A coastal survey service needs an uncrewed vessel that patrols for months on wind and sun, measures at the surface and below it, and dives out of the way of ships and storms. No fuel or crew reaches it at sea. Between missions it travels on a trailer, stands in a low shed and is launched by crane. It also visits shallow harbours, so it must be able to make itself compact at sea, unaided.

The instruments are the customer's own. Some ride inside the hull, some deep under it, and some high above the water for radio range and a clear view.

| Target | Value |
|---|---|
| Volume | 50 a year |
| Build cost | at most 150,000 euros |
| Length and width over everything | 5.4 m, 1.5 m |
| Height above water, draught | 3.8 m, 1.8 m |
| Compact: lowest to highest point | 1.8 m, reached within 60 s |
| Mass without payload | 350 kg |
| Payload in the hull | 22.7 kg |
| Payload deep under the hull | 11.3 kg |
| Payload at least 2.5 m above water | 3.6 kg |
| Speed under sail | 5 knots |
| Speed dived | 2 knots for 10 hours |
| Depth | 100 m of sea water (10 bar), electrics IP68 |
| Wind to bear while sailing | 15 m/s |
| Heel | rights itself from any angle |
| Loss of power while dived | comes up by itself |
| Lifting | one point, at twice the vessel's weight |
| Mission | 3 months without service |
| System voltage | 48 V |

The designer's answer:

**What sailing and diving ask of one vessel**

Sailing wants a tall rig and a deep, heavy keel. The trailer and the harbour want neither. Diving wants little trapped volume. Five knots sets the hull's length: hull speed is about 2.43 × √4.3 m = 5.0 knots, so the hull is 4.4 m long.

In 15 m/s the air presses with 138 Pa. On 1.6 m² of sail, with a force coefficient of 1.05, that is about 230 N.

**A hull that floods**

A watertight hull of this size would enclose more than 1 m³. It would need over 600 litres of ballast to sink, and its broad panels would face 10 bar. So hull and wing flood, and buoyancy comes from two round pressure hulls and closed-cell foam. The vessel then dives on 61 litres forward and 12 aft.

One central pressure hull would block the place where keel and wing pivot. Two tubes of 220 mm at 434 mm centres leave 214 mm between them, and the 196 mm trunk for the pivots fits there.

**Wing, keel and one cylinder**

A cloth sail is a poor base for solar cells and is hard to stow unattended. The deck alone holds 204 W of cells; a rigid wing adds 268 W on each face, 740 W in all. Its 2.5 m span also puts the high payload 3.0 m above the water.

Upright, the vessel measures 4.94 m from bulb to masthead, so wing and keel must both fold. A keel that reaches 0.2 m into the hull and is drawn straight up by the 0.56 m needed would come out of the deck under the wing's foot. Swinging it 72° aft avoids that. The wing first turns nose aft, then folds 89° into a groove in the deck.

Two separate drives would work, but then each lifts its load alone. One hydraulic cylinder with two links lets the falling wing help to raise the keel. The keel assembly, estimated at 74 kg, needs at most 74 × 9.81 × 1.145 × sin 72° = 790 N m. At 70 bar the 50/30 mm cylinder pulls 8.8 kN on a lever of at least 138 mm, which gives 1,210 N m. Check valves hold it.

A stay parallel to the keel keeps the bulb level. Pivots are stainless pins in self-lubricating polymer bushes. The yokes, links and trunk plates are 10 mm aluminium, laser-cut, with the bearing holes bored or reamed afterwards.

**Turning the wing**

The mast stands 26 % of the lower chord behind the leading edge, so normal sailing needs little torque. Wind from astern acts near three quarters of the chord: 230 N × 0.35 m = 80 N m. I allow 150 N m.

A 33:1 gearmotor and a 30:1 worm give 60 N m continuously and 150 N m at peak. The worm's 5° lead angle should hold the wing at rest without a brake. Whether it creeps when waves shake it is to be tested; if so, the gearmotor needs a brake. A tolerance ring slips at 180 N m, below the wheel's 250, so a breaking sea turns the wing and spares the teeth.

The spar is 50 × 3 mm aluminium tube. Above its socket it sees 230 N × 1.02 m / 4,910 mm³ = 48 MPa. The hollow mast stub turns in two ball bearings, and the wing's cables pass up its 28 mm bore.

**Staying dry at 100 m**

The pressure hulls are drawn aluminium tube with a 3.5 mm wall. A long plain tube of this section would buckle at about 6.5 bar. Bulkheads and bonded collars cut the longest free length to 693 mm, which raises the estimate to 19 bar. Drawn bores are not seal seats, so the O-rings of these hulls all seal in turned rings.

**Steering, thrust and coming up**

Two knots dived needs an estimated 115 N; two ducted thrusters on the bulb give 95 N each. At 5 knots a stalled rudder carries about 190 N, 28 mm behind its stock, so 5 N m. The bought actuators give 26 N m. The dive planes set the overall width, 1.34 m.

Pumps fill bladders against trapped air. Without power their valves only let water out. A gas valve held shut by current opens below 5 m and blows the tanks; the gas also releases the hydraulics, so the falling keel raises the wing.

**Hanging from one point**

The stowed wing occupies the centre line, so the lifting hoop stands 174 mm to starboard and the vessel hangs 14° over. At twice the weight with all payloads, 8,610 N, the sideways part is 2.1 kN. The hoop's 30 mm legs pass through both walls of a box beam, which takes their bending; the screws only pull.

**Shells and plates at fifty a year**

Hand-laid laminate shells and wound tubes would be lighter, but each takes skilled hours. The cost aim decides for thermoformed ASA and drawn tube. The shells need draft, 3° at the sheer, and hull and deck are split into pieces joined on straps, clamps and frames.

Aluminium frames and brackets are laser-cut, the ABS saddle frames and ribs milled. The keel blade is a hollow extrusion whose rear cell takes the cables. The bulb halves are sand-cast iron. Fins, fin caps, rudders and propellers are printed, which needs no tooling.

**Wires, assembly and service**

Each pressure hull has its own batteries, 48 V bus and 24 V converter. All leads leave through wet-mate sockets on one bulkhead, so none crosses a tank. Keel cables cross to the bulb along its pivot and twist instead of stretching. Blue hoses run from pumps to tanks.

Frames are bonded into the hull first, then the trunk goes in with its own frame, keel and wing drive, then bulb, steering and foam. The pressure hulls are strapped in after all bonding inside the hull, so they lift out again once the wing, the decks and the fittings in their way are taken off, and plugs and hoses undone. The wing is stepped last, on two bolts and two plugs.

**Check against the brief**

- Volume: the processes suit 50 a year.
- Cost: not costed. Parts and assembly hours must be added up against 150,000 euros before release. Formed shells, drawn tube and printed fittings serve it.
- Length 4.82 m over the camera, width 1.34 m: met.
- Height above water 3.36 m, draught 1.58 m: met.
- Compact height 1.57 m: met. Turning takes at most 180/18 = 10 s and folding 200/8 = 25 s, so 35 s: met.
- Mass: missed. The vessel floats on 391 litres, 401 kg of sea water. Aluminium tube and thermoformed plastic are the price of the cost aim. Will the buyer take 51 kg too much? Lighter shells and tubes can save only part of it, as 9 m² of 3 mm ASA and 4.4 m of tube weigh about 29 kg each.
- Payloads 22.7, 11.3 and 3.6 kg: places provided, the last at 3.0 m. The lower two must be trimmed to weigh nothing in water. Will the buyer supply them so?
- 5 knots under sail: missed on the estimate, to be tested. The dived drag of 115 N grows to 115 × (5/2)² = 720 N, and the wing, eased to limit heel, gives 230 × (8/15)² = 65 N. Will the buyer take 2 × √(65/115) = 1.5 knots, or 1.2 with the high payload, which leaves 65 × (175 − 60)/175 = 43 N? Five knots would need 720/65 = 11 times the righting moment, and this hull can't carry such a bulb.
- 2 knots dived: thrust suffices on the estimate, to be tested. Thrusters and converters at full current draw 20 A × 48 V = 960 W, so 13.2 kWh lasts 13.7 hours: met on nominal capacity.
- 100 m and IP68: to be tested under pressure.
- 15 m/s: missed with the wing at full force, met on the estimate in steady wind with it eased. The spar bears full force, at 48 MPa against a yield strength of about 240, but the righting moment is only 175 N m at 30°, enough for 8 m/s. A full masthead payload takes 60 N m of that, which leaves enough for 8 × √(115/175) = 6.5 m/s. Above these winds the control eases the wing unaided, by the wind sensor at the masthead: at 15 m/s to a force coefficient of 1.05 × (8/15)² = 0.3, or 0.2 with that payload, so the force grows no further. Gusts are to be tested.
- Self-righting: expected from any heel, but not shown with 3.6 kg at the masthead, which takes 60/sin 30° = 120 N m at 90°. The righting curve has to be worked out with it, sailing and folded, then tested.
- Surfacing without power: provided, to be tested.
- Lifting at twice the weight, with all payloads: 2 × 439 kg × 9.81 = 8.6 kN, a tenth more than without them. Estimated 154 MPa in the hoop and 121 in the beam, where the metal yields at about 240, and 71 at the beam's welds, where it yields at about 115. The ABS frames that carry the beam are still to be calculated; then to be proof-loaded with 8.6 kN.
- Three months: to be tested, once the cells' daily yield is set against the loads and the loss of zinc is estimated. Twenty-four zinc anodes protect the main islands of metal.
- 48 V: met.

Other weak spots: freeboard is low and the bow runs awash under sail. Surfaced but still folded, the vessel lies 6° by the stern, with its strobe only 155 mm above flat water, and lower still with a full masthead payload. The strobe needs a taller mount, and bow and stern more foam above the water, with ballast to sink it.

Mass, speed under sail and the trim of the lower two payloads wait for the buyer, and the model that follows has no cure for them. I won't release it for the series until the wing has eased itself in gusts and the hoop has borne 8.6 kN.

design.py (build123d, millimetres) builds the pieces and their assembly, and ends with product, the parts list, where each made piece names the folder of its shop programs. Its other words: bodies: what moves as one, the first standing still; joins: how the copies of a body hold; joints: a tree, each at 0 in the pose drawn; stops: copies that meet at the end of a range; loops: pins that close a linkage; couples: gears, screws, belts and cables; cables: drawn only; order: each copy with the way it comes from, and how far; show: about six seconds of the product at work; yearly: how many are made in a year; spec: the ratings, loads, sizes and flows of such a product; drives: what moves each axis; tools: tool points with their payload; balances: it walks, flies, swims or balances. Part 1 of 6:

FILE: design.py
"""An uncrewed vessel that sails on a solar wing, folds wing and keel, and dives.

x runs forward from the mast, y to port, z up from the underside of the bulb.
Hull and wing flood; the pressure hulls and the foam carry the vessel, which floats at z = 1580 on 391 l.
It rights itself from any heel, with 175 N m at 30 degrees, so the control eases the wing above 8 m/s of wind; a full masthead payload takes 60 N m of that, and makes it 6.5 m/s.
It dives on 61 l of ballast forward and 12 l aft. Surfaced and still folded it lies 6 degrees by the stern, its strobe 155 above the water.
The payloads in the hull and under the keel are trimmed to weigh nothing in water.
"""

import math
from functools import cache

from build123d import *


# Hull lines: x, half beam, height of the deck
HULL_ROWS = [(-2800, 262, 1646, 1450), (-2300, 320, 1686, 1325), (-1700, 373, 1744, 1230), (-1150, 395, 1783, 1203), (-600, 400, 1803, 1198),
             (0, 396, 1806, 1200), (400, 370, 1781, 1212), (800, 302, 1738, 1268), (1150, 210, 1693, 1368), (1520, 74, 1640, 1520)]
STERN, NOSE_JOINT, BOW = -2800, 1520, 1600
HULL_JOINT, STERN_JOINT, MAST_JOINT = -950, -2236, 16
BUTT_STRAP = 120  # laps the joint of the two hull shells inside
SHEER, SKIRT, DRAFT = 1594, 18, 3
WALL, BOTTOM_EXTRA = 3, 0.5
SEAM, GLUE_LINE = 0.15, 0.09  # half the gap between two shells, and the room that a bonded shell leaves for the glue
LAND_IN, LAND_OUT, GROOVE_FLOOR = 135, 212, 1606  # the flat strip of deck on each side of the wing's groove
WELL = (-225, 345, 114)  # opening round the wing's base: from x, to x, half width
KEEL_SLOT = (-870, 675, 88)  # from x, to x, width
CLAMP_HIGH, CLAMP_WIDE, CLAMP_JOINT, CLAMP_HEAD = 25, 16, -164, 30  # strip inside the sheer
SCREW_LINE = SHEER + 7
DECK_SCREWS = {"stern": [-2290 - 150 * k for k in range(4)], "aft": [-10 - 149 * k for k in range(15) if k != 1] + [-140, -2200], "fore": [50 + 140 * k for k in range(11)]}
PANELS = [(-2222, -1603, 1660), (-1577, -810, 1660), (-766, -59, 1660), (51, 564, 1662), (630, 1004, 1666)]  # from x, to x, lower edge
PANEL_TOPS = [(1680, 1738), (1740, 1783), (1785, 1789), (1786, 1744), (1742, 1684)]
LAMINATE = 1.6
VENTS, VENT_WIDE = [1075 + 24 * k for k in range(10)], 12
HATCH_X, HATCH, HATCH_OPENING, HATCH_SCREWS = 1015, (130, 110), (90, 70), (110, 90)
RING_X, RING_RADIUS, RING_ROD, RING_LEG, RING_SCREWS, RING_BASE = 1424, 88, 14, 11, 90, 8
BREASTHOOK, RING_BLOCK = 6, (130, 20)  # the bow ring is bolted to a block on a plate that hooks under the sheer clamp
HOOP_X, HOOP_RADIUS, HOOP_ROD, HOOP_TOP = -622, 60, 30, 2078
HOOP_PLATE, HOOP_BOLTS, HOOP_PLAY = 10, 44, 0.5  # its legs pass through a slot in the deck and both walls of the lifting beam
BEAM, BEAM_WALL, BEAM_Z = (60, 80), 4, 1695  # wide and high: a box tube between the saddle frames
BRACKET_THICK, BRACKET_Z, BRACKET_BOLTS, WELD_LAND = 10, 1553, (-60, -20, 20, 60), 8
POST_X, POST_Y, POST_D, POST_WALL, POST_LONG, POST_LEAN, POST_SCREW = -799, 174, 50, 4, 378, 5.5, 14
DECK_RIB_THICK, DECK_RIB_DEEP, DECK_RIB_X, POST_LEAD = 25, 30, -537, 14  # ribs under the posts, cut to the deck's section at that x
SADDLE_X = -810
FIN_Y, FIN_TOP, FIN_ROOT_EDGES, FIN_TOP_EDGES, FIN_THICK = 180, 1925, (-2242, -2654), (-2349, -2641), 50
FIN_RODS, ROD_LONG, ROD_GRIP, DECK_BEAM, FIN_CABLE, CAP_CABLE = (-2400, -2560), 400, 368, 20, -2345, -2377  # two rods tie fin and cap to beams under the deck
CAP_TOP, CAP_LONG, CAP_WIDE, LID_LONG, LID_THICK = 2003, 398, 84, 437, 25
STRAKE_Z, STRAKE_THICK, STRAKE_TONGUE = 1862, 12, (-2520, -2440)
AERIALS = {"Whip aerial": (-1, -2372), "Satellite puck": (-1, -2536), "Strobe": (-1, -2722), "Positioning aerial": (1, -2444), "Cellular aerial": (1, -2583)}
TRANSOM_LEAD, KEY_SWITCH, DEPTH_SENSOR, CHARGE_SOCKET = (-90, 1525), (-185, 1612), (-185, 1530), (185, 1612)  # y and z on the transom
TRANSOM_ANODE, FRAME_ANODE = (185, 1530), (245, 1465)  # y and z on the transom and on the rudder frame
STRUT_Y, STRUT_HINGE, STRUT_DISC, HINGE_CIRCLE, STRUT_SCREWS = 130, (-3057, 1879), 112, 60, (1500, 1550)
PLATFORM_Z, PLATFORM_SCREWS, CAMERA_X, CAMERA_D, CAMERA_BASE, CAMERA_HIGH, CAMERA_CIRCLE = 2015, (-3098, -3058), -3114, 206, 85, 335, 150

# Frames: x of the aft face and thickness
FRAMES = {"Bow frame": (1194, 6), "Trunk frame": (720, 10), "Fore saddle frame": (-174, 20), "Aft saddle frame": (HULL_JOINT - 10, 20), "Rudder frame": (-2306, 6), "Transom": (STERN, 6)}
FRAME_TOP = SHEER - CLAMP_HIGH / 2

# Wing, in its own frame: the origin is where the mast leaves its foot.
WING_FOOT, WING_TRIM, SPAN, KNEE = 1990, -7, 2500, 1290
LEADING_EDGE, CHORD, TIP_CHORD, THICKNESS, WING_WALL = 187, 710, 460, 0.16, 1.5
CLIP_X, CLIP_Z = -285, 225  # the clipped lower corner
CELL_PITCH, CELL_FRONT, CELL_FOOT = 129, 126, 28
CELL_COLUMNS = [(3, 0, 19), (3.5, 1, 15), (4, 1, 13), (4.5, 1.5, 9.5)]  # columns wide, from row, to row
SPAR_D, SPAR_WALL, SPAR_FOOT, COLLAR_D, COLLAR_HIGH, CROSS_Z = 50, 3, 120, 70, 20, -12
SPAR_SOCKET, SOCKET_TOP, LEAD_HOLE, LEAD_X, NOSE_LAP = 60, 230, 1240, -60, 22
TUBE_PLAY, RIB_PLAY = 0.6, 0.8  # on the diameter of drawn tube: for the glue, and for ribs that slide as the skins warm
FOOT_PLATE, TIP_BOSS = (-102, 52, 84, 5), (-76, 48, 68)  # from x, to x, wide, thick
RIB_THICK, RIBS, UPPER_RIBS = 8, (430, 860, KNEE - 8), (1700, 2100, SPAN - 8)
MASTHEAD_D, MASTHEAD_BORE, MASTHEAD_HIGH, MASTHEAD_VENT, ARM_Z, ARM_SCREW, ARM_LEAD, VANE_X, VANE_Z = 56, 36, 240, 125, 2650, 35, 58, 202, 2785
MASTHEAD_PAYLOAD = 2590  # it clamps round the post beside its socket
ARM_CHANNEL = [(0, ARM_LEAD), (VANE_X - 40, ARM_LEAD), (VANE_X, VANE_Z - ARM_Z - 15), (VANE_X, VANE_Z - ARM_Z + 1)]

# Fold linkage, as (x, z)
FOLD, FOLD_ANGLE, CRANK, CRANK_ANGLE = Vector(80, 1880), 89, 155, -70
KEEL, KEEL_SWING, KEEL_LONG = Vector(150, 1330), 72, 1145
RAM_STROKE, RAM_CLOSED, RAM_PORTS, LINK_ARM, LINK_ANGLE = 200, 405, (55, 291), 185, 190
STAY_OFFSET = Vector(480, -40)
KEEL_PIN, KEEL_BUSH, YOKE_HUB, SWITCH_GAP = 35, 39, 50, 1.5
LINK_PIN_D, LINK_BUSH, LINK_FLANGE, LINK_EYE = 30, 34, 2, 56  # the links ride on this pin's overhanging ends
TRUNNION_D, TRUNNION_SPIGOT, TRUNNION_HEAD, TRUNNION_CIRCLE, FOLD_BUSH, HORN = 50, 20, (64, 7), 36, 55, 50
PLATE, BLADE_THICK, LINK_Y, CHEEK_Y, TRUNK_Y = 10, 32, 64, 76, 88  # inner faces of the plates
PIN_PLAY, END_PLAY, BUSH_FLANGE = 0.1, 0.3, 1.5
BLADE_CHORD, BLADE_NOSE, BLADE_TOP, BLADE_FOOT = 240, 60, 1255, 245
BLADE_BOLTS, HEAD_BOLTS, FOOT_BOLTS, KEEL_LEADS = (116, 152), (1145, 1225), (275, 345), (84, 69, 54)
STAY_THICK, STAY_WIDE, FORK_THICK, FORK_BOLTS = 12, 30, 4, (70, 110)
TRUNK_SCREWS = {"fore": (1345, 1440, 1535), "aft": (1275, 1325, 1375)}
TIE_Z, TIE_SCREWS = (1440, 1595), (1460, 1520, 1575)  # the plate that ties the trunk plates' aft edges
LUG_SCREWS = (1295, 1360, 1440, 1480)
UNIT_X, UNIT_Z, UNIT_LONG = 360, 1585, 320  # foot of the hydraulic pack and of the gas bottle
STOWED_AT, FOLD_RING = Vector(128, 1668), (96, 8)  # the switch sees the port cheek; the fold sensor's pole ring on the keel pin, across and thick
ANODE_AT, YOKE_ANODE, FOOT_ANODE, CHEEK_ANODE, BULB_ANODE, ANODE_SEAT = Vector(400, 1300), Vector(85, 1412), Vector(134, 310), Vector(190, 1893), Vector(-40, 116), 8
BULB_TAIL, BULB_LONG, BULB_RADIUS, BULB_Z, BULB_SCREWS, BULB_ROW, BULB_SEAT = -100, 860, 54, 57, (220, 430, 640), 14, 30.5
POD_X, POD_Y, POD_Z, POD_D, POD_FLAT, POD_LONG = -125, 150, 145, 86, 41, 122
POD_SCREWS, POD_GLAND, PYLON_SCREWS, DUCT_D, DUCT_CIRCLE, PROPELLER_D = (34, 48), 95, (-100, -68), 190, 35, 168
CLEAT, KEEL_SOCKET = (50, 30, 20), Vector(25, 150)  # long, high, thick; the keel payload's socket

# Trim drive, inside
WORM_Z, MODULE, TEETH, WORM_D, WORM_LONG, BACKLASH, CROWNING = 1885, 2.5, 30, 28, 40, 0.25, 2.2
HOUSING, HOUSING_BORE, WORM_BORE = (120, 2 * CHEEK_Y, 80), 90, 35
WORM_MOUTH = (1.5, 30)  # depth and angle of the lead-in for the O-ring at each end of the worm's bore
CAP_CIRCLE, CAP_END, BEARING_SEAT = 104, 43, 31  # the last two from the housing's face
CHEEK_SCREWS, WORM_SCREWS, READER_Z, WORM_BEARING = (50, 58), 27, -19, 38
CHEEK_DOWEL, DOWEL_AT, DOWEL_PLAY = (8, 20), Vector(48, 28), 0.03  # two dowels a side, in opposite corners of the housing, carry the wing's moment into the cheeks
COVER_AT, CHEEK_COVER = Vector(-50, 1869), (34, 70, 1)  # the bright plate on the starboard cheek: wide, high, thick
WORM_SHIM, WORM_PLAY, MAST_SHIM, MAST_PLAY = 1, 0.03, 0.5, 0.1  # the shims are picked to leave these end plays
WING_SOCKET_Y, WING_SOCKET_Z, SOCKET_PLATE, SOCKET_SCREWS = 11, 1765, 6, -22  # the last from the worm's height
STUB_D, STUB_FIT, STUB_BORE, STUB_SPIGOT, SPIGOT_D, TORQUE_RING = 50, 0.02, 28, 130, 46, (52, 54.5, 25)  # the last as bore, outside, width
DRIVER_X, DRIVER_Z, DRIVER_D, DRIVER_LONG, DRIVER_PLATE = 282, 1929, 110, 105, 12
DRIVER_SCREWS, DRIVER_GLANDS, POD_CIRCLE, LID_CIRCLE, LID_SOCKETS, LID_SCREWS = (1895, 1963), [(24, -14), (-24, -14), (0, -26)], 96, 99, 30, 32

# The worm's taper roller bearings, 30202
TAPER_BORE = 15  # bore
TAPER_OD = 35  # outside diameter
TAPER_T = 11.75  # width in all, back to back
TAPER_B = 11  # width of the inner ring
TAPER_CW = 10  # width of the outer ring
TAPER_RI = 0.6  # inner ring: corner radius at the back, smallest
TAPER_RO = 0.6  # outer ring: corner radius at the back, smallest
TAPER_ROLLER = 4.7  # roller diameter, middle
TAPER_N = 14  # rollers
TAPER_ANGLE = 13.134  # outer raceway from the axis
TAPER_LEAN = 11.067  # roller axis from the shaft's axis
TAPER_APEX = -57.987  # height where the cones meet
TAPER_S = 65.118  # from there to the roller's middle

# Pressure hulls: a dry bay between two ballast tanks. With the collars as ring frames they collapse at 19 bar, and 100 m is 10 bar
TUBE_X, TUBE_Y, TUBE_Z, TUBE_D, TUBE_WALL, TUBE_LONG = -695, 217, 1455, 220, 3.5, 2340
TUBE_BORE, GLUE_BORE, RING_D = TUBE_D - 2 * TUBE_WALL, TUBE_D + 2 * TUBE_PLAY, 226
RING_LONG, FLANGE_D, FLANGE_CIRCLE, FLANGE_SCREWS, LID, CAP_FLOOR, TUBE_COLLAR = 35, 235, 224, 12, 12, 4, 12
COLLAR_PIN, PIN_RADIUS = (6, 20), 115.5  # a dowel in each collar drops into a notch in its saddle, and keeps the sockets on top
COLLAR_SEAT = 142  # degrees from the dowel to a collar's anode and, on its other side, to the set screw that bonds it to its tube
BALLAST, WEBS = {"Fore": 975, "Aft": 220}, {"Fore": 15, "Aft": 12}  # tanks and their bulkheads: wing and keel swing aft, so the water goes in forward
PORT_RING, JOINT_D, JOINT_CIRCLE, JOINT_FLANGES, SPIGOT_BORE = 46, 242, 234, (12, 10), 200
PORT_ANGLES, PORT_FLAT, PORT_PAIR, PORT_ROWS = (-36, -12, 12, 36), 110, 24, {1: -11, -1: -34}
GAS_PORT, BLEED_PORT, CAP_ANODE = (55, -55), (0, 70), (-55, -45)
TRAY_LONG, TRAY_WIDE, TRAY_Z, TRAY_THICK, TRAY_SIDE, TRAY_TAB, TRAY_SCREWS, SLIDE_THICK = 1176, 138, -73, 3, 32, (116, 35), (48, 20), 10
BATTERY_LONG, BATTERY_X, BATTERY_SCREWS, TRAY_WINDOW = 385, (-377, 18), 300, (250, 70)
CONTACTOR_X, FLOOR_X, SHELF_X, MODULE_SCREWS = 251, [310 + 56 * k for k in range(5)], [421 + 56 * k for k in range(3)], 88
STANDOFF_X, STANDOFF_Y, STANDOFF_HIGH, SHELF_THICK = (289, 552), 58, 85, 4
BOARD_X, BOARD, BOARD_HOLES, BOARD_LIFT, PLUG_X, PLUG_STEP = 337, (104, 130), (94, 94), 8, 35, 12
STRAP_THICK, STRAP_WIDE, STRAP_BEND, STRAP_FLAT, STRAP_SCREW, STRAP_END, STRAP_GAP, LINER = 3, 20, 3, 4, 128, 138, 0.4, 2
PUMP_Y, PUMP_Z, PUMP_SCREWS, PAYLOAD_SOCKET = 44, 1460, 104, 1490

# By side, and by the fore (1) or aft (-1) row, from inboard to outboard: the ports of each bulkhead and the plugs of each board
PORTS = {(1, 1): "hull payload, trim, wing, keel payload, thruster, switches, pack, deck", (1, -1): "charge tie, signal tie, pump, mesh, rudder, positioning, cellular, relief",
         (-1, 1): "charge tie, signal tie, masthead, planes, thruster, relief, gas valve, deck", (-1, -1): "camera, key, pump, mesh, rudder, whip, satellite, charge"}
PLUGS = {(1, 1): "trim, pack, pump, thruster, bus, battery, charge tie, tracker, converter, coil", (1, -1): "signal tie, switches, rudder, positioning, hull payload, keel payload, network, mesh, modem, rail",
         (-1, 1): "key, gas valve, pump, thruster, bus, battery, charge tie, tracker, converter, coil", (-1, -1): "signal tie, planes, rudder, camera, masthead, computer, network, mesh, modem, rail"}

# Rudders and dive planes
STOCK_D, BLOCK_LONG, BLOCK_WIDE, BLOCK_BACK, BLOCK_FRONT, BLOCK_SCREWS, ACTUATOR_SCREWS = 20, 70, 80, 32, 20, (28, (-30, -58)), 30
BLOCK_ANODE = (-6, -44)  # x and z on the block's side
ACTUATOR_HIGH, HUB_SCREW, BLADE_SCREW = 70, 78, (25, 40)  # the last ahead of the stock and in from the root
RUDDER_SLANT, RUDDER_Y, RUDDER_Z, RUDDER_ROOT, RUDDER = 25, 148, 1439, 126, (180, 130, 360, 180)  # root chord, tip chord, span, socket
PLANE_Y, PLANE_Z, PLANE_ROOT, PLANE = 190, 1420, 342, (230, 190, 330, 160)  # at 2 knots they give 100 N m; the low thrusters pitch by 65

PITCH = {3: 0.5, 4: 0.7, 5: 0.8, 6: 1, 8: 1.25, 10: 1.5, 12: 1.75, 16: 2}
FINE = {12: 1, 16: 1.5}  # pitches of sensors, sockets and hose ports
CLIPS = {20: (19, 1.2), 25: (23.9, 1.2), 30: (28.6, 1.5), 35: (33, 1.5)}  # DIN 471: groove and thickness
X, Y, Z = Vector(1, 0, 0), Vector(0, 1, 0), Vector(0, 0, 1)
SIDES = (1, -1)  # port, starboard
LOW, HIGH = (Align.CENTER, Align.CENTER, Align.MIN), (Align.CENTER, Align.CENTER, Align.MAX)


def polar(radius, angle):
    return Vector(radius * math.cos(math.radians(angle)), radius * math.sin(math.radians(angle)))


def place(origin, z=Z, x=None):
    z = Vector(z).normalized()
    x = Vector(x) if x is not None else Y if abs(z.X) > 0.9 else X
    return Plane(Vector(origin), x - z * x.dot(z), z).location


def at(point, y=0):
    """A point (x, z) of the side view, at y."""
    return Vector(point.X, y, point.Y)


def beside(y, thick=PLATE):
    """Places a plate that is drawn in the side view so that its inner face is at y."""
    return Plane.XZ.offset(-y - thick * (y > 0)).location


def amidships(thick):
    return Plane.XZ.offset(-thick / 2).location


def both(point, y, way=1):
    """Places on both sides at a point of the side view; their z looks outboard, or inboard for way -1."""
    return [place(at(point, side * y), Y * (side * way)) for side in SIDES]


def circle_of(diameter, count, start=0, z=0):
    return [Pos(polar(diameter / 2, start + 360 * k / count) + Z * z) for k in range(count)]


def grid(length, width, z=0):
    return [Pos(a * length / 2, b * width / 2, z) for a in SIDES for b in SIDES]


CRANK_PIN = FOLD + polar(CRANK, CRANK_ANGLE)
LINK_PIN = KEEL + polar(LINK_ARM, LINK_ANGLE)
LINK_LONG = (CRANK_PIN - LINK_PIN).length
SENSOR_AT = KEEL + polar(FOLD_RING[0] / 2 - 8, 135)
RAM_ARM = RAM_STROKE / 2 / math.sin(math.radians(KEEL_SWING / 2))  # the piston ends both strokes, so that a stalled ram loads no pin
RAM_PIN = KEEL + polar(RAM_ARM, 90 + KEEL_SWING / 2)
RAM_BASE = RAM_PIN + Vector(RAM_CLOSED + RAM_STROKE, 0)
BULB_PIN = KEEL - Vector(0, KEEL_LONG)
STAY_TOP, STAY_FOOT = KEEL + STAY_OFFSET, BULB_PIN + STAY_OFFSET
CLEAT_BOLT = Vector(sum(PYLON_SCREWS) / 2, POD_Z + POD_FLAT - CLEAT[1] / 2)
TRUNNION_LONG = TRUNK_Y + BUSH_FLANGE + END_PLAY - CHEEK_Y
YOKE_Y, CLEAT_Y = BLADE_THICK / 2 + PLATE, (PLATE + CLEAT[2]) / 2
HELIX = math.degrees(math.asin(MODULE / WORM_D))
WORM_LEAD = math.pi * MODULE / math.cos(math.radians(HELIX))
WHEEL_D = TEETH * WORM_LEAD / math.pi
WORM_Y = (WHEEL_D + WORM_D) / 2
STUB_FOOT, STUB_SHOULDER = -HOUSING[2] / 2 - CAP_END - 4, WING_FOOT - COLLAR_HIGH - WORM_Z


# ---------------------------------------------------------------- Features


def slab(x0, x1, y0=-600, y1=600, z0=1000, z1=2000):
    return Solid.make_box(x1 - x0, y1 - y0, z1 - z0, Plane((x0, y0, z0)))


def spun(*points):
    """The solid that an outline of (radius, z) gives when turned about z."""
    return Solid.revolve(Face(Wire.make_polygon([(r, 0, z) for r, z in points])), 360, Axis.Z)


def drill(d, depth, *places):
    """Plain holes down the z of each place."""
    with Locations(*places):
        add(Solid.make_cylinder(d / 2, depth + 1, Plane((0, 0, -depth))), mode=Mode.SUBTRACT)


def tap(d, depth, *places):
    """Blind tapped holes, with the tap drill's run-on and point."""
    core, floor = round(d - PITCH[d] + 0.01, 1) / 2, -depth - 2.5 * PITCH[d]
    with Locations(*places):
        add(spun((0, 1), (d / 2, 1), (d / 2, -depth), (core, -depth), (core, floor), (0, floor - 0.6 * core)), mode=Mode.SUBTRACT)


def countersink(d, depth, *places):
    """Seats for ISO 10642 heads."""
    with Locations(*places):
        add(spun((0, 0), (1.12 * d, 0), (0.55 * d, -0.57 * d), (0.55 * d, -depth), (0, -depth)), mode=Mode.SUBTRACT)


def belt(*circles):
    """The face inside a belt laid anticlockwise round circles (x, y, radius); it passes inside those of negative radius."""
    centres, radii, edges = [Vector(c[0], c[1]) for c in circles], [c[2] for c in circles], []
    spans = [b - a for a, b in zip(centres, centres[1:] + centres[:1])]
    normals = [math.degrees(math.atan2(s.Y, s.X) - math.acos((p - q) / s.length)) for s, p, q in zip(spans, radii, radii[1:] + radii[:1])]
    for k, (centre, radius) in enumerate(zip(centres, radii)):
        sweep = (normals[k] - normals[k - 1]) % 360 - 360 * (radius < 0)
        if radius:
            edges.append(Edge.make_three_point_arc(*(centre + polar(radius, normals[k - 1] + sweep * t) for t in (0, 0.5, 1))))
        after = (k + 1) % len(circles)
        edges.append(Edge.make_line(centre + polar(radius, normals[k]), centres[after] + polar(radii[after], normals[k])))
    return Face(Wire(edges))


def round_at(point, radius):
    return point.X, point.Y, radius


def groove(radius, z, cord):
    """Outline points of an O-ring's groove about z in an outer face of that radius, with z rising."""
    floor, half = radius - round(0.78 * cord, 1), round(0.67 * cord, 2)
    return (radius, z - half), (floor, z - half), (floor, z + half), (radius, z + half)


def turned(*points):
    with BuildPart() as part:
        with BuildSketch(Plane.XZ):
            Polygon(*points, align=None)
        revolve(axis=Axis.Z)
    return part.part


def sleeve(bore, outside, length, edge=0.5):
    with BuildPart() as part:
        with BuildSketch():
            Circle(outside / 2)
            Circle(bore / 2, mode=Mode.SUBTRACT)
        extrude(amount=length)
        if edge:
            chamfer(part.edges().filter_by(GeomType.CIRCLE), edge)
    return part.part


def curve(points):
    return Edge.make_line(*points) if len(points) == 2 else Edge.make_bezier(*points)


def corner(a, way_a, b, way_b, full):
    """Control points of a round corner from a to b; full is 0.55 for an ellipse and 1 for nearly square."""
    apex = a + way_a * ((b - a).cross(way_b).Z / way_a.cross(way_b).Z)
    return [a, a + (apex - a) * full, b + (apex - b) * full, b]


def foil(front, chord, thick, z, tail=0.8):
    """A symmetric foil at height z, nose toward +x."""
    nose, crest, end = Vector(front, 0), Vector(front - 0.3 * chord, thick / 2), Vector(front - chord + tail, tail)
    half = [corner(nose, Y, crest, -X, 0.58), corner(crest, -X, end, Vector(-0.42 * chord, tail - thick / 2), 0.6)]
    other = [[Vector(p.X, -p.Y) for p in c] for c in half]
    round_tail = [end, end - X * (tail * 4 / 3), other[1][-1] - X * (tail * 4 / 3), other[1][-1]]
    return Wire([curve([p + Z * z for p in c]) for c in (*half, round_tail, other[1][::-1], other[0][::-1])])


def cut_face(solid, plane):
    """The solid's section in that plane, in the plane's own coordinates."""
    face = (solid & Face.make_rect(9000, 9000, plane)).faces().sort_by(SortBy.AREA)[-1]
    return plane.to_local_coords(face)


# ---------------------------------------------------------------- Hull lines


@cache
def hull_slopes():
    """Slopes at the rows that make the lines as fair as a batten."""
    steps = [b[0] - a[0] for a, b in zip(HULL_ROWS, HULL_ROWS[1:])]
    chords = [(Vector(b[1:]) - Vector(a[1:])) / h for a, b, h in zip(HULL_ROWS, HULL_ROWS[1:], steps)]
    slopes = [*chords, chords[-1]]
    for _ in range(30):
        inner = [((chords[k] * 3 - slopes[k]) * q + (chords[k + 1] * 3 - slopes[k + 2]) * p) / (2 * (p + q)) for k, (p, q) in enumerate(zip(steps, steps[1:]))]
        slopes = [(chords[0] * 3 - slopes[1]) / 2, *inner, (chords[-1] * 3 - slopes[-2]) / 2]
    return slopes


def station(x):
    """Half beam, deck height and bottom height at x."""
    k = max(i for i, row in enumerate(HULL_ROWS[:-1]) if row[0] <= x or i == 0)
    a, b, (p, q) = HULL_ROWS[k], HULL_ROWS[k + 1], hull_slopes()[k:k + 2]
    h = b[0] - a[0]
    t = (x - a[0]) / h
    return Vector(a[1:]) * ((1 + 2 * t) * (1 - t) ** 2) + Vector(b[1:]) * (t * t * (3 - 2 * t)) + (p * (1 - t) - q * t) * (h * t * (1 - t))


def taper(x):
    return station(x + 0.5) - station(x - 0.5)


def half_section(kind, x, out):
    """Curves (y, z) from the sheer to the centre line of the "hull", the "fore" deck or the grooved "aft" deck, out from the outside."""
    beam, top, bottom = station(x)
    beam_out, top_out, bottom_out = (out * math.hypot(1, slope) for slope in taper(x))
    side = Vector(-math.tan(math.radians(DRAFT)), -1 if kind == "hull" else 1)
    rim = Vector(beam + beam_out, SHEER)
    skirt = [rim - side * (10 if out else 0), rim + side * SKIRT]
    if kind == "hull":
        return [skirt, corner(skirt[1], side, Vector(0, bottom - bottom_out), -X, 0.85)]
    land = Vector(LAND_OUT if kind == "aft" else LAND_OUT * beam / station(MAST_JOINT).X, top + top_out)
    ridge = Vector(LAND_IN if kind == "aft" else 0, land.Y)
    curves = [skirt, corner(skirt[1], side, land, -X, 0.56), [land, ridge]]
    if kind == "fore":
        return curves
    down = Vector(-20, GROOVE_FLOOR - top).normalized()
    flank = Vector(88, 0.7 * top + 0.3 * GROOVE_FLOOR) + Vector(down.Y, -down.X) * out
    return [*curves, corner(ridge, -X, flank, down, 0.6), corner(flank, down, Vector(0, GROOVE_FLOOR + out), -X, 0.7)]


def section(kind, x, out):
    half = half_section(kind, x, out)
    port = [[Vector(x, p.X, p.Y) for p in c] for c in half]
    starboard = [[Vector(x, -p.X, p.Y) for p in c[::-1]] for c in half[::-1]]
    return Wire([curve(c) for c in (*port, *starboard, [starboard[-1][-1], port[0][0]])])


@cache
def skin(kind, out=0):
    """The whole body of hull or deck, grown by out. Shells, frames and laminates are all cut from these."""
    start, end = {"hull": (STERN - 40, NOSE_JOINT + 40), "aft": (STERN - 40, 100), "fore": (-60, NOSE_JOINT + 40)}[kind]
    count = round((end - start) / 110)
    return Solid.make_loft([section(kind, start + (end - start) * k / count, out) for k in range(count + 1)])


def shell(kind, start, end):
    with BuildPart() as part:
        add(skin(kind, BOTTOM_EXTRA) if kind == "hull" else skin(kind))
        add(skin(kind, -WALL), mode=Mode.SUBTRACT)
        add(slab(start + SEAM, end - SEAM, **({"z1": SHEER - SEAM} if kind == "hull" else {"z0": SHEER + SEAM})), mode=Mode.INTERSECT)
    return part.part


def on_deck(x, y=0, lift=0):
    """A place that stands square on the flat of the deck."""
    return place((x, y, station(x).Y), (-taper(x).Y, 0, 1)) * Pos(0, 0, lift)


def on_skirt(x, side):
    lean = math.tan(math.radians(DRAFT))
    return place((x, side * (station(x).X - lean * (SCREW_LINE - SHEER)), SCREW_LINE), (-taper(x).X, side, lean))


def skirt_places(*decks, sides=SIDES):
    return [on_skirt(x, side) for deck in decks for side in sides for x in sorted(DECK_SCREWS[deck])]


def vent_ends(x):
    return [(x, station(x).X * share) for share in (0.45, 0.87)]


def post_foot(side):
    """Both posts lean aft and outboard."""
    return on_deck(POST_X, side * POST_Y) * Rot(0, 0, side * 122)


def post_screws(side):
    return [on_deck(POST_X, side * POST_Y + way * POST_SCREW) for way in SIDES]


def frame_front(name):
    return sum(FRAMES[name])


WING = Pos(0, 0, WING_FOOT) * Rot(0, 0, WING_TRIM)
STUB = Pos(0, 0, WORM_Z) * Rot(0, 0, WING_TRIM)
HOUSING_AT = Pos(0, 0, WORM_Z)
DRIVER = place((DRIVER_X, 0, DRIVER_Z), X)
PODS = [place((POD_X, side * POD_Y, POD_Z), X, Z) for side in SIDES]
TUBES = [Pos(TUBE_X, side * TUBE_Y, TUBE_Z) for side in SIDES]
TUBE_ENDS = [tube * place((0, 0, 0), X * way, Y * way) for tube in TUBES for way in SIDES]  # z looks out of the end, y up
RUDDERS = [place((FRAMES["Rudder frame"][0] - BLOCK_BACK, side * RUDDER_Y, RUDDER_Z), (0, -side * polar(1, RUDDER_SLANT).Y, polar(1, RUDDER_SLANT).X), -X) for side in SIDES]
PLANES = [place((frame_front("Trunk frame") + BLOCK_BACK, side * PLANE_Y, PLANE_Z), Y * -side) for side in SIDES]
BLOCK_BOLTS = [place((BLOCK_FRONT, side * BLOCK_SCREWS[0], z), X) for side in SIDES for z in BLOCK_SCREWS[1]]
BLOCK_SEAT = place((BLOCK_ANODE[0], BLOCK_WIDE / 2, BLOCK_ANODE[1]), Y)
HATCH_AT, RING_AT, HOOP_AT = on_deck(HATCH_X), on_deck(RING_X), Pos(HOOP_X, -POST_Y, BEAM_Z - BEAM[1] / 2)
HOOP_LEG, HOOP_SLOT = HOOP_TOP - HOOP_ROD / 2 - HOOP_RADIUS - HOOP_AT.position.Z, (2 * HOOP_RADIUS + HOOP_ROD + 3, HOOP_ROD + 6)
NOSE_AT = place((NOSE_JOINT, 0, SHEER), X)
NOSE_BOLTS = [NOSE_AT * place((side * 25, 0, -CLAMP_HEAD), -Z) for side in SIDES]
POST_TOP = Pos(0, 0, 6) * Rot(0, POST_LEAN, 0)
UPSIDE_DOWN = Pos(0, 0, SHEER) * Rot(180, 0, 0)  # the hull's shells are made bottom up
UNDER_CLAMP = Pos(0, 0, FRAME_TOP) * Rot(180, 0, 0)
BEAM_ENDS = (frame_front("Aft saddle frame") + BRACKET_THICK, FRAMES["Fore saddle frame"][0] - BRACKET_THICK)
TIE_X = frame_front("Fore saddle frame") + PLATE


# ---------------------------------------------------------------- Shells and frames


@cache
def make_fore_hull():
    start, end, width = KEEL_SLOT
    with BuildPart() as part:
        add(UPSIDE_DOWN * shell("hull", HULL_JOINT, NOSE_JOINT))
        with BuildSketch(Plane.XY.offset(200)):
            with Locations(((start + end) / 2, 0)):
                SlotOverall(end - start, width)
        extrude(amount=300, mode=Mode.SUBTRACT)
        drill(24, 60, *stock_holes(PLANES))
    return part.part


def stock_holes(blocks):
    return [UPSIDE_DOWN * block * Pos(0, 0, -135) * Rot(180, 0, 0) for block in blocks]


@cache
def make_aft_hull():
    with BuildPart() as part:
        add(UPSIDE_DOWN * shell("hull", STERN, HULL_JOINT))
        drill(24, 60, *stock_holes(RUDDERS))
    return part.part


@cache
def make_butt_strap():
    with BuildPart() as part:
        add(UPSIDE_DOWN * skin("hull", -WALL))
        add(UPSIDE_DOWN * skin("hull", -2 * WALL), mode=Mode.SUBTRACT)
        add(UPSIDE_DOWN * slab(HULL_JOINT - BUTT_STRAP / 2, HULL_JOINT + BUTT_STRAP / 2, z1=FRAME_TOP - 0.5), mode=Mode.INTERSECT)
    return part.part


def deck_holes(deck):
    """Diameter and place of each hole that is drilled in that deck."""
    holes = [(5.5, p) for p in skirt_places(deck)]
    if deck == "fore":
        holes += [(4.5, HATCH_AT * p) for p in grid(*HATCH_SCREWS)] + [(9, RING_AT * Pos(side * RING_SCREWS / 2, 0, 0)) for side in SIDES]
    if deck == "aft":
        holes += [hole for side in SIDES for hole in [(POST_LEAD, post_foot(side)), *((6, p) for p in post_screws(side))]]
    if deck == "stern":
        holes += [(d, on_deck(x, side * FIN_Y)) for side in SIDES for d, x in [(14, FIN_CABLE), *((9, x) for x in FIN_RODS)]]
    return holes + [(10, p) for k, p in panel_taps() if deck == ("aft" if k < 3 else "fore")]


def panel_taps():
    """Where the lead of each deck laminate goes through the deck."""
    taps = []
    for k, (start, end, _) in enumerate(PANELS):
        x = end - 70 if k < 3 else start + 70
        shoulder = curve(half_section("aft" if k < 3 else "fore", x, 0)[1])
        spot, way = shoulder.position_at(0.55), shoulder.tangent_at(0.55)
        taps += [(k, place((x, side * spot.X, spot.Y), (0, side * way.Y, -way.X))) for side in SIDES]
    return taps


def deck(name, start, end):
    with BuildPart() as part:
        add(shell("fore" if name == "fore" else "aft", start, end))
        holes = deck_holes(name)
        for size in sorted({d for d, _ in holes}):
            drill(size, 7, *(p * Pos(0, 0, 1) for d, p in holes if d == size))
        if name != "stern":
            with BuildSketch(Plane.XY.offset(SHEER)):
                with Locations(((WELL[0] + WELL[1]) / 2, 0)):
                    RectangleRounded(WELL[1] - WELL[0], 2 * WELL[2], 25)
                if name == "fore":
                    with Locations((HATCH_X, 0)):
                        RectangleRounded(*HATCH_OPENING, 15)
                else:
                    with Locations((HOOP_X, -POST_Y)):
                        SlotOverall(*HOOP_SLOT)
            extrude(amount=300, mode=Mode.SUBTRACT)
        if name == "fore":
            with BuildSketch(Plane.XY.offset(SHEER)):
                for (x, inner), (_, outer) in map(vent_ends, VENTS):
                    with Locations(*((x, side * (inner + outer) / 2) for side in SIDES)):
                        SlotCenterToCenter(outer - inner, VENT_WIDE, rotation=90)
            extrude(amount=300, mode=Mode.SUBTRACT)
    return part.part


@cache
def make_fore_deck():
    return deck("fore", MAST_JOINT, NOSE_JOINT)


@cache
def make_aft_deck():
    return deck("aft", STERN_JOINT, MAST_JOINT)


@cache
def make_stern_deck():
    return deck("stern", STERN, STERN_JOINT)


@cache
def make_deck_laminate(k, side):
    (start, end, low), (aft_top, fore_top), kind = PANELS[k], PANEL_TOPS[k], "aft" if k < 3 else "fore"
    if side < 0:
        return mirror(make_deck_laminate(k, 1), Plane.XZ)
    crown = (aft_top + fore_top) / 2 + station((start + end) / 2).Y - (station(start).Y + station(end).Y) / 2
    with BuildPart() as part:
        with BuildSketch(Plane.XZ.offset(-LAND_IN - 5)):
            with BuildLine():
                Polyline((start, aft_top), (start, low), (end, low), (end, fore_top))
                ThreePointArc((end, fore_top), ((start + end) / 2, crown), (start, aft_top))
            make_face()
        extrude(amount=400, dir=Y)
        add(skin(kind, LAMINATE), mode=Mode.INTERSECT)
        add(skin(kind), mode=Mode.SUBTRACT)
    return part.part


def clamp_edge(start, end, side, inset=0):
    """Points (x, y) along the sheer clamp's outer edge, or inset from it."""
    stations = [start + (end - start) * k / 40 for k in range(41)]
    draft = math.tan(math.radians(DRAFT)) * CLAMP_HIGH / 2 + 0.02
    return [(x, side * (station(x).X - (WALL + inset) * math.hypot(1, taper(x).X) - draft)) for x in stations]


def sheer_clamp(start, end, sides):
    with BuildPart() as part:
        with BuildSketch(Plane.XY.offset(FRAME_TOP)):
            for side in sides:
                with BuildLine():
                    outer, inner = Spline(*clamp_edge(start, end, side)), Spline(*clamp_edge(start, end, side, CLAMP_WIDE))
                    Line(outer @ 0, inner @ 0)
                    Line(outer @ 1, inner @ 1)
                make_face()
            if len(sides) > 1:
                with Locations((end - CLAMP_HEAD / 2, 0)):
                    Rectangle(CLAMP_HEAD, 2 * station(end).X - 16)
        extrude(amount=CLAMP_HIGH, dir=Z)
        drill(5, 30, *(p for p in skirt_places(*DECK_SCREWS, sides=sides) if start < p.position.X < end))
        if len(sides) > 1:
            drill(4.5, CLAMP_HEAD, *NOSE_BOLTS)
    return part.part


@cache
def make_fore_clamp():
    return sheer_clamp(CLAMP_JOINT + SEAM, NOSE_JOINT, SIDES)


@cache
def make_aft_clamp(side):
    return sheer_clamp(frame_front("Transom") + 0.5, CLAMP_JOINT - SEAM, (side,))


def frame_plane(name):
    return Plane.YZ.offset(FRAMES[name][0])


def frame_outline(name):
    """The inside of the hull at the frame's narrower face, up to the sheer clamps."""
    x = FRAMES[name][0] if FRAMES[name][0] < HULL_ROWS[4][0] else frame_front(name)
    return cut_face(skin("hull", -2 * WALL if name == "Aft saddle frame" else -WALL), Plane.YZ.offset(x)) & Face.make_rect(1000, 1000, Plane((0, FRAME_TOP - 500, 0)))


def through_frame(name, places):
    return [frame_plane(name).location.inverse() * p for p in places]


def block_bolts(blocks):
    return [block * bolt for block in blocks for bolt in BLOCK_BOLTS]


def trunk_screws(end):
    x, way = (frame_front("Trunk frame"), X) if end == "fore" else (FRAMES["Fore saddle frame"][0], -X)
    return [place((x, side * (TRUNK_Y + PLATE / 2), z), way) for side in SIDES for z in TRUNK_SCREWS[end]]


def lug_screws():
    return [place((frame_front("Trunk frame"), side * (YOKE_Y - PLATE / 2), z), X) for side in SIDES for z in LUG_SCREWS]


def bracket_bolts(name):
    """On the face of a saddle frame that looks into the bay between them."""
    x, way = (frame_front(name), X) if name == "Aft saddle frame" else (FRAMES[name][0], -X)
    return [place((x, y, BRACKET_Z), way) for y in BRACKET_BOLTS]


def strut_screws():
    return [place((frame_front("Transom"), side * (STRUT_Y + PLATE / 2), z), X) for side in SIDES for z in STRUT_SCREWS]


@cache
def make_bow_frame():
    with BuildPart() as part:
        with BuildSketch():
            add(frame_outline("Bow frame"))
            with Locations((0, 1490)):
                RectangleRounded(270, 115, 50, mode=Mode.SUBTRACT)
        extrude(amount=FRAMES["Bow frame"][1], dir=Z)
    return part.part


@cache
def make_trunk_frame():
    name = "Trunk frame"
    with BuildPart() as part:
        with BuildSketch():
            add(frame_outline(name))
            with Locations(*((side * 200, 1520) for side in SIDES)):
                RectangleRounded(160, 70, 25, mode=Mode.SUBTRACT)
            with Locations(*((side * 160, 1325) for side in SIDES)):
                SlotOverall(90, 44, mode=Mode.SUBTRACT)
        extrude(amount=FRAMES[name][1], dir=Z)
        drill(6.6, 12, *through_frame(name, trunk_screws("fore") + lug_screws()))
        drill(6, 70, *through_frame(name, block_bolts(PLANES)))
    return part.part


def saddle_frame(name):
    thick = FRAMES[name][1]
    with BuildPart() as part:
        with BuildSketch():
            add(frame_outline(name))
            with Locations(*((side * TUBE_Y, TUBE_Z) for side in SIDES)):
                Circle(TUBE_D / 2, mode=Mode.SUBTRACT)
                SlotCenterToCenter(2 * PIN_RADIUS + 2, COLLAR_PIN[0] + 0.4, rotation=90, mode=Mode.SUBTRACT)
                with Locations((0, -STRAP_GAP)):
                    Rectangle(2 * STRAP_END + 4, 300, align=(Align.CENTER, Align.MIN), mode=Mode.SUBTRACT)
            with Locations(*((side * 200, 1283) for side in SIDES)):
                SlotOverall(140, 66, mode=Mode.SUBTRACT)
            if name == "Fore saddle frame":  # the stowed keel lies in this notch
                with Locations((0, 1200)):
                    SlotOverall(480, 56, rotation=90, mode=Mode.SUBTRACT)
            else:
                with Locations((0, 1310)):
                    RectangleRounded(160, 130, 40, mode=Mode.SUBTRACT)
                with Locations((0, station(HULL_JOINT).Z + 2 * WALL)):  # drains the stern into the keel slot when the vessel is lifted
                    Circle(15, mode=Mode.SUBTRACT)
        extrude(amount=thick, dir=Z)
        tap(6, 16, *(place((side * TUBE_Y + way * STRAP_SCREW, TUBE_Z - STRAP_GAP, thick / 2), Y) for side in SIDES for way in SIDES))
        if name == "Fore saddle frame":
            drill(6.6, thick, *through_frame(name, trunk_screws("aft")))
            drill(10, thick, Pos(0, PAYLOAD_SOCKET, thick))
        drill(8.5, thick, *through_frame(name, bracket_bolts(name)))
        drill(6, thick, *(Pos(side * PUMP_Y, PUMP_Z + way * PUMP_SCREWS / 2, thick) for side in SIDES for way in SIDES))  # aft for the pumps, forward for the payload
    return part.part


@cache
def make_fore_saddle_frame():
    return saddle_frame("Fore saddle frame")


@cache
def make_aft_saddle_frame():
    return saddle_frame("Aft saddle frame")


@cache
def make_rudder_frame():
    name = "Rudder frame"
    with BuildPart() as part:
        with BuildSketch():
            add(frame_outline(name))
            with Locations(*((side * 205, 1535) for side in SIDES)):
                RectangleRounded(140, 56, 20, mode=Mode.SUBTRACT)
            with Locations((0, 1440)):
                RectangleRounded(130, 150, 30, mode=Mode.SUBTRACT)
        extrude(amount=FRAMES[name][1], dir=Z)
        drill(6.6, 70, *through_frame(name, block_bolts(RUDDERS)))
        drill(6, 10, Pos(*FRAME_ANODE, FRAMES[name][1]))
    return part.part


@cache
def make_transom():
    name = "Transom"
    with BuildPart() as part:
        with BuildSketch():
            add(frame_outline(name))
            add(cut_face(skin("aft", -WALL - 1), frame_plane(name)))
            with Locations((0, FRAME_TOP)):
                Rectangle(2 * (station(STERN).X - WALL - 2.5), 10)
            with Locations((0, 1495), *((side * TRANSOM_LEAD[0], TRANSOM_LEAD[1]) for side in SIDES)):
                Circle(16, mode=Mode.SUBTRACT)
        extrude(amount=FRAMES[name][1], dir=Z)
        drill(6.6, 10, *through_frame(name, strut_screws()))
        drill(12, 10, *(Pos(*spot, FRAMES[name][1]) for spot in (KEY_SWITCH, DEPTH_SENSOR)))
        drill(10, 10, Pos(*CHARGE_SOCKET, FRAMES[name][1]))
        drill(6, 10, Pos(*TRANSOM_ANODE, FRAMES[name][1]))
    return part.part


@cache
def make_nose():
    """Its base, on z = 0, is the hull's section at the joint; y is up from the sheer."""
    deck_side, hull_side = half_section("fore", NOSE_JOINT, 0), half_section("hull", NOSE_JOINT, 0)
    half = [*(c[::-1] for c in hull_side[::-1]), *deck_side]
    ring = [*half, *([Vector(-p.X, p.Y) for p in c[::-1]] for c in half[::-1])]
    rows = [(0, 1), (22, 0.85), (44, 0.66), (62, 0.46), (74, 0.27), (BOW - NOSE_JOINT, 0.1)]  # height, share of the base
    with BuildPart() as part:
        add(Solid.make_loft([Wire([curve([(p - Y * SHEER) * share + Z * z for p in c]) for c in ring]) for z, share in rows]))
        drill(3.4, 18, *(NOSE_AT.inverse() * p * Pos(0, 0, -CLAMP_HEAD) for p in NOSE_BOLTS))
    return part.part


# Buoyancy: closed-cell foam of 150 kg/m3 that bears 20 bar, bonded to the frames and bedded in filler against the hull
FOAM_TOP, MIDDLE_FOAM = 1585, (FRAMES["Aft saddle frame"][0] - frame_front("Rudder frame"), 190, 185)  # long, wide, high
PLANE_FOAM = (150, 460, 110)  # over the dive planes' shaft
AFT_BAY, MID_BAY, FORE_BAY = (-1500, FRAMES["Aft saddle frame"][0]), (frame_front("Aft saddle frame"), FRAMES["Fore saddle frame"][0]), (frame_front("Fore saddle frame"), 340)
STERN_BAY = (-2325, -2085)  # this foam stands above the water, and holds up the stern while wing and keel are folded
FOAM_STRIPS = {  # from x, to x, and the section (y, z) between pressure hull and shell
    "Side foam": (*MID_BAY, [(339, 1340), (352, 1340), (376, 1430), (389, 1578), (339, 1578)]),
    "Bilge foam": (*MID_BAY, [(127, 1240), (262, 1240), (305, 1270), (338, 1325), (127, 1325)]),
    "Aft side foam": (*AFT_BAY, [(332, 1400), (351, 1400), (368, 1480), (377, 1578), (332, 1578)]),
    "Fore side foam": (*FORE_BAY, [(330, 1360), (339, 1360), (359, 1445), (369, 1578), (330, 1578)]),
    "Fore bilge foam": (*FORE_BAY, [(130, 1220), (262, 1256), (326, 1335), (130, 1335)]),
    "Stern foam": (*STERN_BAY, [(60, FOAM_TOP), (290, FOAM_TOP), (290, 1645), (240, 1673), (125, 1673), (60, 1597)]),
}
WEDGE_TOP = 1575
FOAM_WEDGES = {  # from x, to x, underside aft and forward, half width at the aft lower edge, angles of taper and flare
    "Bow foam": (900, FRAMES["Bow frame"][0], 1340, 1425, 203, 14, 13),
    "Stem foam": (frame_front("Bow frame"), 1450, 1420, 1515, 138, 21, 17),
}


@cache
def make_middle_foam():
    with BuildPart() as part:
        Box(*MIDDLE_FOAM, align=(Align.MIN, Align.CENTER, Align.CENTER))
        chamfer(part.edges().filter_by(Axis.Y).group_by(Axis.Z)[-1].sort_by(Axis.X)[-1], 60)  # clears the bracket's backing
    return part.part


@cache
def make_plane_foam():
    with BuildPart() as part:
        Box(*PLANE_FOAM, align=(Align.MAX, Align.CENTER, Align.CENTER))
    return part.part


@cache
def make_foam_strip(name):
    start, end, corners = FOAM_STRIPS[name]
    with BuildPart() as part:
        with BuildSketch(Plane.YZ):
            Polygon(*corners, align=None)
        extrude(amount=(end - start) / 2, both=True)
    return part.part


def wedge_profile(name):
    """Corners (x, z) from its aft lower edge."""
    start, end, aft, fore = FOAM_WEDGES[name][:4]
    return [(0, 0), (end - start, fore - aft), (end - start, WEDGE_TOP - aft), (0, WEDGE_TOP - aft)]


@cache
def make_foam_wedge(name):
    half, *angles = FOAM_WEDGES[name][4:]
    narrowing, flare = (math.tan(math.radians(angle)) for angle in angles)
    with BuildPart() as part:
        with BuildSketch(Plane.XZ):
            Polygon(*wedge_profile(name), align=None)
        extrude(amount=2 * half, both=True)
        for side in SIDES:
            split(bisect_by=Plane((0, side * half, 0), z_dir=(narrowing, side, -flare)), keep=Keep.BOTTOM)
    return part.part


# ---------------------------------------------------------------- Deck fittings


@cache
def make_hatch():
    with BuildPart() as part:
        with BuildSketch():
            RectangleRounded(*HATCH, 12)
            with GridLocations(*HATCH_SCREWS, 2, 2):
                Circle(2.4, mode=Mode.SUBTRACT)
        extrude(amount=4)
    return part.part


@cache
def make_hatch_frame():
    with BuildPart() as part:
        with BuildSketch():
            RectangleRounded(*HATCH, 12)
            RectangleRounded(*HATCH_OPENING, 15, mode=Mode.SUBTRACT)
            with GridLocations(*HATCH_SCREWS, 2, 2):
                Circle(1.7, mode=Mode.SUBTRACT)
        extrude(amount=12)
    return part.part


def strip(length, width, thick, spacing, hole, count=2):
    with BuildPart() as part:
        with BuildSketch():
            SlotOverall(length, width)
            with GridLocations(spacing, 0, count, 1):
                Circle(hole / 2, mode=Mode.SUBTRACT)
        extrude(amount=thick)
    return part.part


@cache
def make_ring_base():
    return strip(2 * RING_RADIUS + 30, 30, RING_BASE, RING_SCREWS, 9)


def ring_block_screws():
    return [place((RING_X + k * RING_SCREWS / 2, 0, FRAME_TOP - BREASTHOOK), -Z) for k in (-1, 0, 1)]


@cache
def make_ring_backing():
    """Stands on the breasthook and fills the height to the deck; it is drawn in the side view."""
    length, thick = RING_BLOCK
    fore, aft = ((RING_AT * Pos(way * length / 2, 0, -WALL - 0.15)).position for way in SIDES)
    with BuildPart() as part:
        with BuildSketch():
            Polygon((aft.X, FRAME_TOP), (fore.X, FRAME_TOP), (fore.X, fore.Z), (aft.X, aft.Z), align=None)
        extrude(amount=thick, dir=Z)
        seats = [*(p * Pos(0, 0, -BREASTHOOK) for p in ring_block_screws()), *(RING_AT * Pos(side * RING_SCREWS / 2, 0, -WALL - 0.15) for side in SIDES)]
        tap(8, 22, *(amidships(thick).inverse() * p for p in seats))
    return part.part

@cache
def make_breasthook():
    """It lies bottom up: z = 0 is the underside of the sheer clamp."""
    start, end = frame_front("Bow frame"), NOSE_JOINT - CLAMP_HEAD + 10
    with BuildPart() as part:
        with BuildSketch():
            with BuildLine():
                port, starboard = (Spline(*clamp_edge(start, end, side, 0.6)) for side in SIDES)
                Line(port @ 0, starboard @ 0)
                Line(port @ 1, starboard @ 1)
            make_face()
            add(belt((start + 50, -115, 25), (start + 115, -95, 25), (start + 115, 95, 25), (start + 50, 115, 25)), mode=Mode.SUBTRACT)
        extrude(amount=BREASTHOOK, dir=Z)
        countersink(8, BREASTHOOK, *(UNDER_CLAMP * p for p in ring_block_screws()))
    return part.part


@cache
def make_hoop_plate():
    """It lies under the lifting beam, bottom up, and the hoop's legs are screwed to it."""
    with BuildPart() as part:
        with BuildSketch():
            RectangleRounded(2 * HOOP_RADIUS + 50, BEAM[0], 10)
            for spacing, d in ((2 * HOOP_RADIUS, 13), (HOOP_BOLTS, 6.6)):
                with GridLocations(spacing, 0, 2, 1):
                    Circle(d / 2, mode=Mode.SUBTRACT)
        extrude(amount=HOOP_PLATE)
    return part.part


@cache
def make_bracket_backing():
    """Takes the aft bracket's screws behind the saddle frame; the trunk tie takes those of the fore one."""
    return strip(BRACKET_BOLTS[-1] - BRACKET_BOLTS[0] + 24, 24, PLATE, BRACKET_BOLTS[1] - BRACKET_BOLTS[0], 8, len(BRACKET_BOLTS))


@cache
def make_lifting_beam():
    """A closed section, as the vessel hangs 14 degrees over and twists it: 121 MPa at twice the weight with all payloads, and 71 at the welds. Its origin is on its underside, between the hoop's legs."""
    (width, height), (back, front) = BEAM, BEAM_ENDS
    with BuildPart() as part:
        with BuildSketch(Plane.YZ.offset(back - HOOP_X)):
            with Locations((0, height / 2)):
                Rectangle(width, height)
                Rectangle(width - 2 * BEAM_WALL, height - 2 * BEAM_WALL, mode=Mode.SUBTRACT)
        extrude(amount=front - back)
        drill(HOOP_ROD + HOOP_PLAY, height, *circle_of(2 * HOOP_RADIUS, 2, 0, height))
        drill(6, BEAM_WALL, *circle_of(HOOP_BOLTS, 2, 0, BEAM_WALL))
    return part.part


@cache
def make_beam_bracket():
    """It is drawn in a frame's plane, and reaches between the deck's groove and the pressure hull. The beam is TIG welded to it all round."""
    reach, (inboard, outboard), (high, low) = BRACKET_BOLTS[-1] + 8, (side * BEAM[0] / 2 - POST_Y for side in SIDES), (BEAM_Z + side * BEAM[1] / 2 for side in SIDES)
    with BuildPart() as part:
        with BuildSketch():
            add(belt((-reach - 7, BRACKET_Z - 17, 8), (reach, BRACKET_Z - 17, 8), (reach, BRACKET_Z + 14, 8), (-15, 1662, -70), (inboard, high, WELD_LAND), (outboard, high, WELD_LAND), (outboard, low, WELD_LAND)))
            with Locations(*((y, BRACKET_Z) for y in BRACKET_BOLTS)):
                Circle(4.25, mode=Mode.SUBTRACT)
            with Locations((-POST_Y, BEAM_Z)):  # floods and drains the beam
                RectangleRounded(BEAM[0] - 24, BEAM[1] - 24, 15, mode=Mode.SUBTRACT)
        extrude(amount=BRACKET_THICK, dir=Z)
    return part.part


def rib_holes():
    return [(POST_LEAD, Pos(POST_Y, -WALL, 0) * Rot(-90, 0, 0)), *((6, Pos(POST_Y + way * POST_SCREW, -WALL, 0) * Rot(-90, 0, 0)) for way in SIDES)]


@cache
def make_deck_rib():
    """Fills the crest of the deck beside the groove; x is outboard, and y is up from the deck's outside."""
    x = DECK_RIB_X
    with BuildPart() as part:
        with BuildSketch():
            add(Pos(0, -station(x).Y) * cut_face(skin("aft", -WALL), Plane.YZ.offset(x)))
            with Locations((0, -WALL - DECK_RIB_DEEP)):
                Rectangle(300, 2 * DECK_RIB_DEEP, align=Align.MIN, mode=Mode.INTERSECT)
        extrude(amount=DECK_RIB_THICK / 2, both=True)
        for d, spot in rib_holes():
            drill(d, DECK_RIB_DEEP + 1, spot)
    return part.part


def bow(rod, radius, leg):
    with BuildPart() as part:
        with BuildLine(Plane.XZ) as path:
            Line((radius, 0), (radius, leg))
            ThreePointArc((radius, leg), (0, leg + radius), (-radius, leg))
            Line((-radius, leg), (-radius, 0))
        with BuildSketch():
            with Locations((radius, 0)):
                Circle(rod / 2)
        sweep(path=path.wire())
    return part.part


@cache
def make_bow_ring():
    return bow(RING_ROD, RING_RADIUS, RING_LEG)


@cache
def make_hoop():
    """The beam's walls take the legs' bending as a couple, so that the screws in their ends only pull. At twice the vessel's weight with all payloads a leg sees 154 MPa and a screw 7.7 kN."""
    with BuildPart() as part:
        add(bow(HOOP_ROD, HOOP_RADIUS, HOOP_LEG))
        tap(12, 28, *(place((side * HOOP_RADIUS, 0, 0), -Z) for side in SIDES))
    return part.part


POST_SPIGOT = POST_D / 2 - POST_WALL - 0.05


@cache
def make_post_foot():
    with BuildPart() as part:
        Cylinder(POST_D / 2 + 2, 12, align=LOW)
        split(bisect_by=Plane(POST_TOP), keep=Keep.BOTTOM)
        with Locations(POST_TOP * Pos(0, 0, -1)):
            add(spun((0, 0), (POST_SPIGOT, 0), (POST_SPIGOT, 34), (POST_SPIGOT - 1, 36), (0, 36)))
        drill(10, 60, POST_TOP * Pos(0, 0, 40))
        drill(4.4, 20, *(post_foot(side).inverse() * p * Rot(180, 0, 0) for side in SIDES for p in post_screws(side)))  # a pair for either side
    return part.part


@cache
def make_post():
    return sleeve(POST_D - 2 * POST_WALL, POST_D, POST_LONG, 0)


@cache
def make_post_cap():
    return turned((0, -15), (POST_SPIGOT - 1, -15), (POST_SPIGOT, -14), (POST_SPIGOT, 0), (POST_D / 2, 0), (POST_D / 2, 3), (POST_D / 2 - 2, 5), (0, 5))


@cache
def make_wing_saddle():
    """Rubber rest for the stowed wing's nose."""
    rest = FOLD.Y - FOLD.X - LEADING_EDGE + (FOLD.X - SADDLE_X) * math.tan(math.radians(90 - FOLD_ANGLE)) - 1.5
    floor = half_section("aft", SADDLE_X, 0.03)[-1]
    nose = corner(Vector(0, rest), X, Vector(THICKNESS * CHORD / 2 + 5, rest + 0.3 * CHORD), Y, 0.62)
    with BuildPart() as part:
        for points, mode in ((floor[::-1], Mode.ADD), (nose, Mode.SUBTRACT)):
            with BuildSketch():
                with BuildLine():
                    Bezier(*points)
                    Bezier(*(Vector(-p.X, p.Y) for p in points))
                    Line(points[-1], Vector(-points[-1].X, points[-1].Y))
                make_face()
            extrude(amount=10, dir=Z, mode=mode)
        add(slab(-100, 100, rest + 45, 2000, -1, 11), mode=Mode.SUBTRACT)
    return part.part


FIN_ON_BED = Rot(0, 0, 45) * Pos(2450, 0, -FIN_TOP)  # the fin lies across the printer's bed from corner to corner
FIN_FOOT = 1650
